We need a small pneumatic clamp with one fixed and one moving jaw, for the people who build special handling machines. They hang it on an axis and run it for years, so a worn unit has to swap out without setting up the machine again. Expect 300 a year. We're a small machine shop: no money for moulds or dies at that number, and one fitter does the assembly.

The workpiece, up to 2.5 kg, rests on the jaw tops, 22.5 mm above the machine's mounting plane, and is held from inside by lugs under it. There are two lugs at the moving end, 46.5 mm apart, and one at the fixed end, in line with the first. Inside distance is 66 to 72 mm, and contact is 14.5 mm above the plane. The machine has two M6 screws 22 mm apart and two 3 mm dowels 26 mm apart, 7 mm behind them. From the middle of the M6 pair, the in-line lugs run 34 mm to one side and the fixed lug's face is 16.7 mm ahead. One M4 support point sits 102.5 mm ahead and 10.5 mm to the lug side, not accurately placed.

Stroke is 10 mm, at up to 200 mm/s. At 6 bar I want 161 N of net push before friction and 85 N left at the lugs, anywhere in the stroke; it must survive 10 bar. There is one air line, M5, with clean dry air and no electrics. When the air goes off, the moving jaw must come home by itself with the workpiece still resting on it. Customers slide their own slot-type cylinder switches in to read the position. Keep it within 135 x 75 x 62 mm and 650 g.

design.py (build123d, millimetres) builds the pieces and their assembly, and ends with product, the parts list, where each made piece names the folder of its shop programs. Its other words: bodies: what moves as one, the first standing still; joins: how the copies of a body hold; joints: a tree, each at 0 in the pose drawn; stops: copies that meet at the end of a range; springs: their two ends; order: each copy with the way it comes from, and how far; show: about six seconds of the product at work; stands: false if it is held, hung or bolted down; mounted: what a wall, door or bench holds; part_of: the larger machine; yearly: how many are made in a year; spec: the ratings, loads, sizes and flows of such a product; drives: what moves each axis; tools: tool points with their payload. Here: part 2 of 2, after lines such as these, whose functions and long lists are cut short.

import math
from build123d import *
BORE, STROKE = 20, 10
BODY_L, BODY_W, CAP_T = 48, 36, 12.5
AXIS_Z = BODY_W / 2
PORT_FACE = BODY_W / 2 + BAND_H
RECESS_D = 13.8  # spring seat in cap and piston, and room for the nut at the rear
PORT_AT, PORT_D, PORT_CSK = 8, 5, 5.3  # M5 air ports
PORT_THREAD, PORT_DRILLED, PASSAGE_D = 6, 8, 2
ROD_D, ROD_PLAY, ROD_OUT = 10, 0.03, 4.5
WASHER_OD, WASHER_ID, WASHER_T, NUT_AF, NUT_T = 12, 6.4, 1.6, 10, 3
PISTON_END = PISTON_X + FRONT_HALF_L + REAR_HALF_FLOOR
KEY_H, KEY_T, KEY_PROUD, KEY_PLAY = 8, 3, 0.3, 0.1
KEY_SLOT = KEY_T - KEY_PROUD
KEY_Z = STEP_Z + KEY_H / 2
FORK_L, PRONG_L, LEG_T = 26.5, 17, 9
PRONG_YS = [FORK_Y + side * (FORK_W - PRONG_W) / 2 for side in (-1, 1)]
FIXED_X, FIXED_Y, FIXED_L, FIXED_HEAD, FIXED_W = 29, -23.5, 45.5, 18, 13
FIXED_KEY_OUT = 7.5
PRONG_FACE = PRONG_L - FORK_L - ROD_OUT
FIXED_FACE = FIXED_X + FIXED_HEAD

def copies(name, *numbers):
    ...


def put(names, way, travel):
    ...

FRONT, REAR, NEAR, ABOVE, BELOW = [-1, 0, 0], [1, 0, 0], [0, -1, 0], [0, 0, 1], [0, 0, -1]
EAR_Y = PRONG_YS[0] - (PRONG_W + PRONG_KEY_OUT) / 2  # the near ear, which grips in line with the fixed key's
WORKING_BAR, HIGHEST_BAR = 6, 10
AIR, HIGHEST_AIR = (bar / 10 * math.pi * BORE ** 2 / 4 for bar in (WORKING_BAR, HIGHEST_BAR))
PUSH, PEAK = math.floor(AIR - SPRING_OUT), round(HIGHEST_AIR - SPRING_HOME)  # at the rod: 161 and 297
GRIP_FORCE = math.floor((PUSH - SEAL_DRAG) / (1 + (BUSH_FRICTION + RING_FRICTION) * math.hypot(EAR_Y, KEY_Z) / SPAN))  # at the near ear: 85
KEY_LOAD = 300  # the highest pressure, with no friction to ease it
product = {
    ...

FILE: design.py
    "order": [
        {"put": ["Barrel-1"]},
        {"group": "front half", "steps": [{"put": ["Piston front half-1"]}, put("Piston seal-1", REAR, 10), put("Guide ring-1", REAR, 8), put("Magnet ring-1", REAR, 6),
                                          put("Piston O-ring-1", REAR, 6)]},
        {"group": "piston", "steps": [{"put": ["Piston rod-1"]}, put("@front half", REAR, 20), put("Piston rear half-1", REAR, 16), put("Piston washer-1", REAR, 10), put("Piston nut-1", REAR, 10)]},
        put("@piston", REAR, 50),  # the seal goes in heel first, so its lip can't fold
        {"group": "rear cap", "steps": [{"put": ["Rear cap-1"]}, put("Dowel-3", REAR, 8), put("Cushion-2", FRONT, 8), put("Cap O-ring-2", FRONT, 6)]},
        put("@rear cap", REAR, 12),
        put(copies("Flange screw", 5, 6, 7, 8), REAR, 25),
        put("Return spring-1", FRONT, 45),  # the front cap is held down against it until its screws are in
        {"group": "front cap", "steps": [{"put": ["Front cap-1"]}, put("Rod bush-1", REAR, 14), put(copies("Dowel", 1, 2), FRONT, 8), put("Rod wiper-1", FRONT, 6),
                                         put("Cushion-1", REAR, 6), put("Cap O-ring-1", REAR, 6)]},
        put("@front cap", FRONT, 30),
        put(copies("Flange screw", 1, 2, 3, 4), FRONT, 25),
        put(["Vent filter-1", "Label-1"], NEAR, 8),
        put("Front plate-1", FRONT, 14),
        put(copies("Front plate screw", 1, 2), FRONT, 12),
        {"group": "rear plate", "steps": [{"put": ["Rear plate-1"]}, put("Centring pin-1", FRONT, 6)]},
        put("@rear plate", REAR, 10),
        put(copies("Rear plate screw", 1, 2, 3, 4), REAR, 12),
        {"group": "fixed jaw", "steps": [{"put": ["Fixed jaw-1"]}, put(copies("Dowel", 4, 5), BELOW, 8), put("Fixed key-1", REAR, 12), put("Key pin-3", ABOVE, 18)]},
        put("@fixed jaw", ABOVE, 10),
        put(copies("Fixed jaw screw", 1, 2), BELOW, 10),
        {"group": "moving jaw", "steps": [{"put": ["Moving jaw-1"]}, put(copies("Prong key", 1, 2), REAR, 12), put(copies("Key pin", 1, 2), ABOVE, 18), put("Guide shoe-1", ABOVE, 36)]},
        put("@moving jaw", FRONT, 45),
        {"group": "jaw screw", "steps": [{"put": ["Jaw screw-1"]}, put("Jaw washer-1", REAR, 22)]},
        put("@jaw screw", FRONT, 22),
    ],
    "show": [{"move": {"stroke": STROKE}, "seconds": 1}, {"move": {"stroke": STROKE}, "seconds": 0.8}, {"move": {"stroke": 0}, "seconds": 1.4},
             {"move": {"stroke": STROKE}, "seconds": 1}, {"move": {"stroke": STROKE}, "seconds": 0.6}, {"move": {"stroke": 0}, "seconds": 1.4}],
    "spec": {
        "grams": 550,
        "size": [120, None, None],
        "mates": [["Rear cap-1", "M5"], ["Rear plate-1", "holes 22"]],
        # The push along the rod's axis, and the grip at the near ear; both come from the air on the piston, of which the spring takes its share
        "work": [{"drive": "stroke", "by": "fluid", "out": "stroke", "travel": STROKE, "newtons": force, "rated": round(AIR)} for force in (PUSH, GRIP_FORCE)],
        "loads": [{"in": "Barrel-1", "bar": HIGHEST_BAR},
                  {"on": "Moving jaw-1", "newtons": KEY_LOAD, "way": REAR, "at": [-ROD_OUT - FORK_L, PRONG_YS[0], AXIS_Z + KEY_Z]},
                  {"on": "Prong key-1", "newtons": KEY_LOAD, "way": REAR, "at": [PRONG_FACE - KEY_SLOT, EAR_Y, AXIS_Z + KEY_Z]},
                  {"on": "Fixed key-1", "newtons": KEY_LOAD, "way": FRONT, "at": [FIXED_FACE + KEY_PROUD, FIXED_Y - (FIXED_W + FIXED_KEY_OUT) / 2, AXIS_Z + KEY_Z]}],
        "flows": [{"of": "air", "bar": HIGHEST_BAR, "in": [BODY_L - PORT_AT, 1 - PORT_FACE, AXIS_Z], "out": [PISTON_END + WASHER_T + 2, 0, AXIS_Z + RECESS_D / 2 - 0.6], "bore": PASSAGE_D}],
    },
}
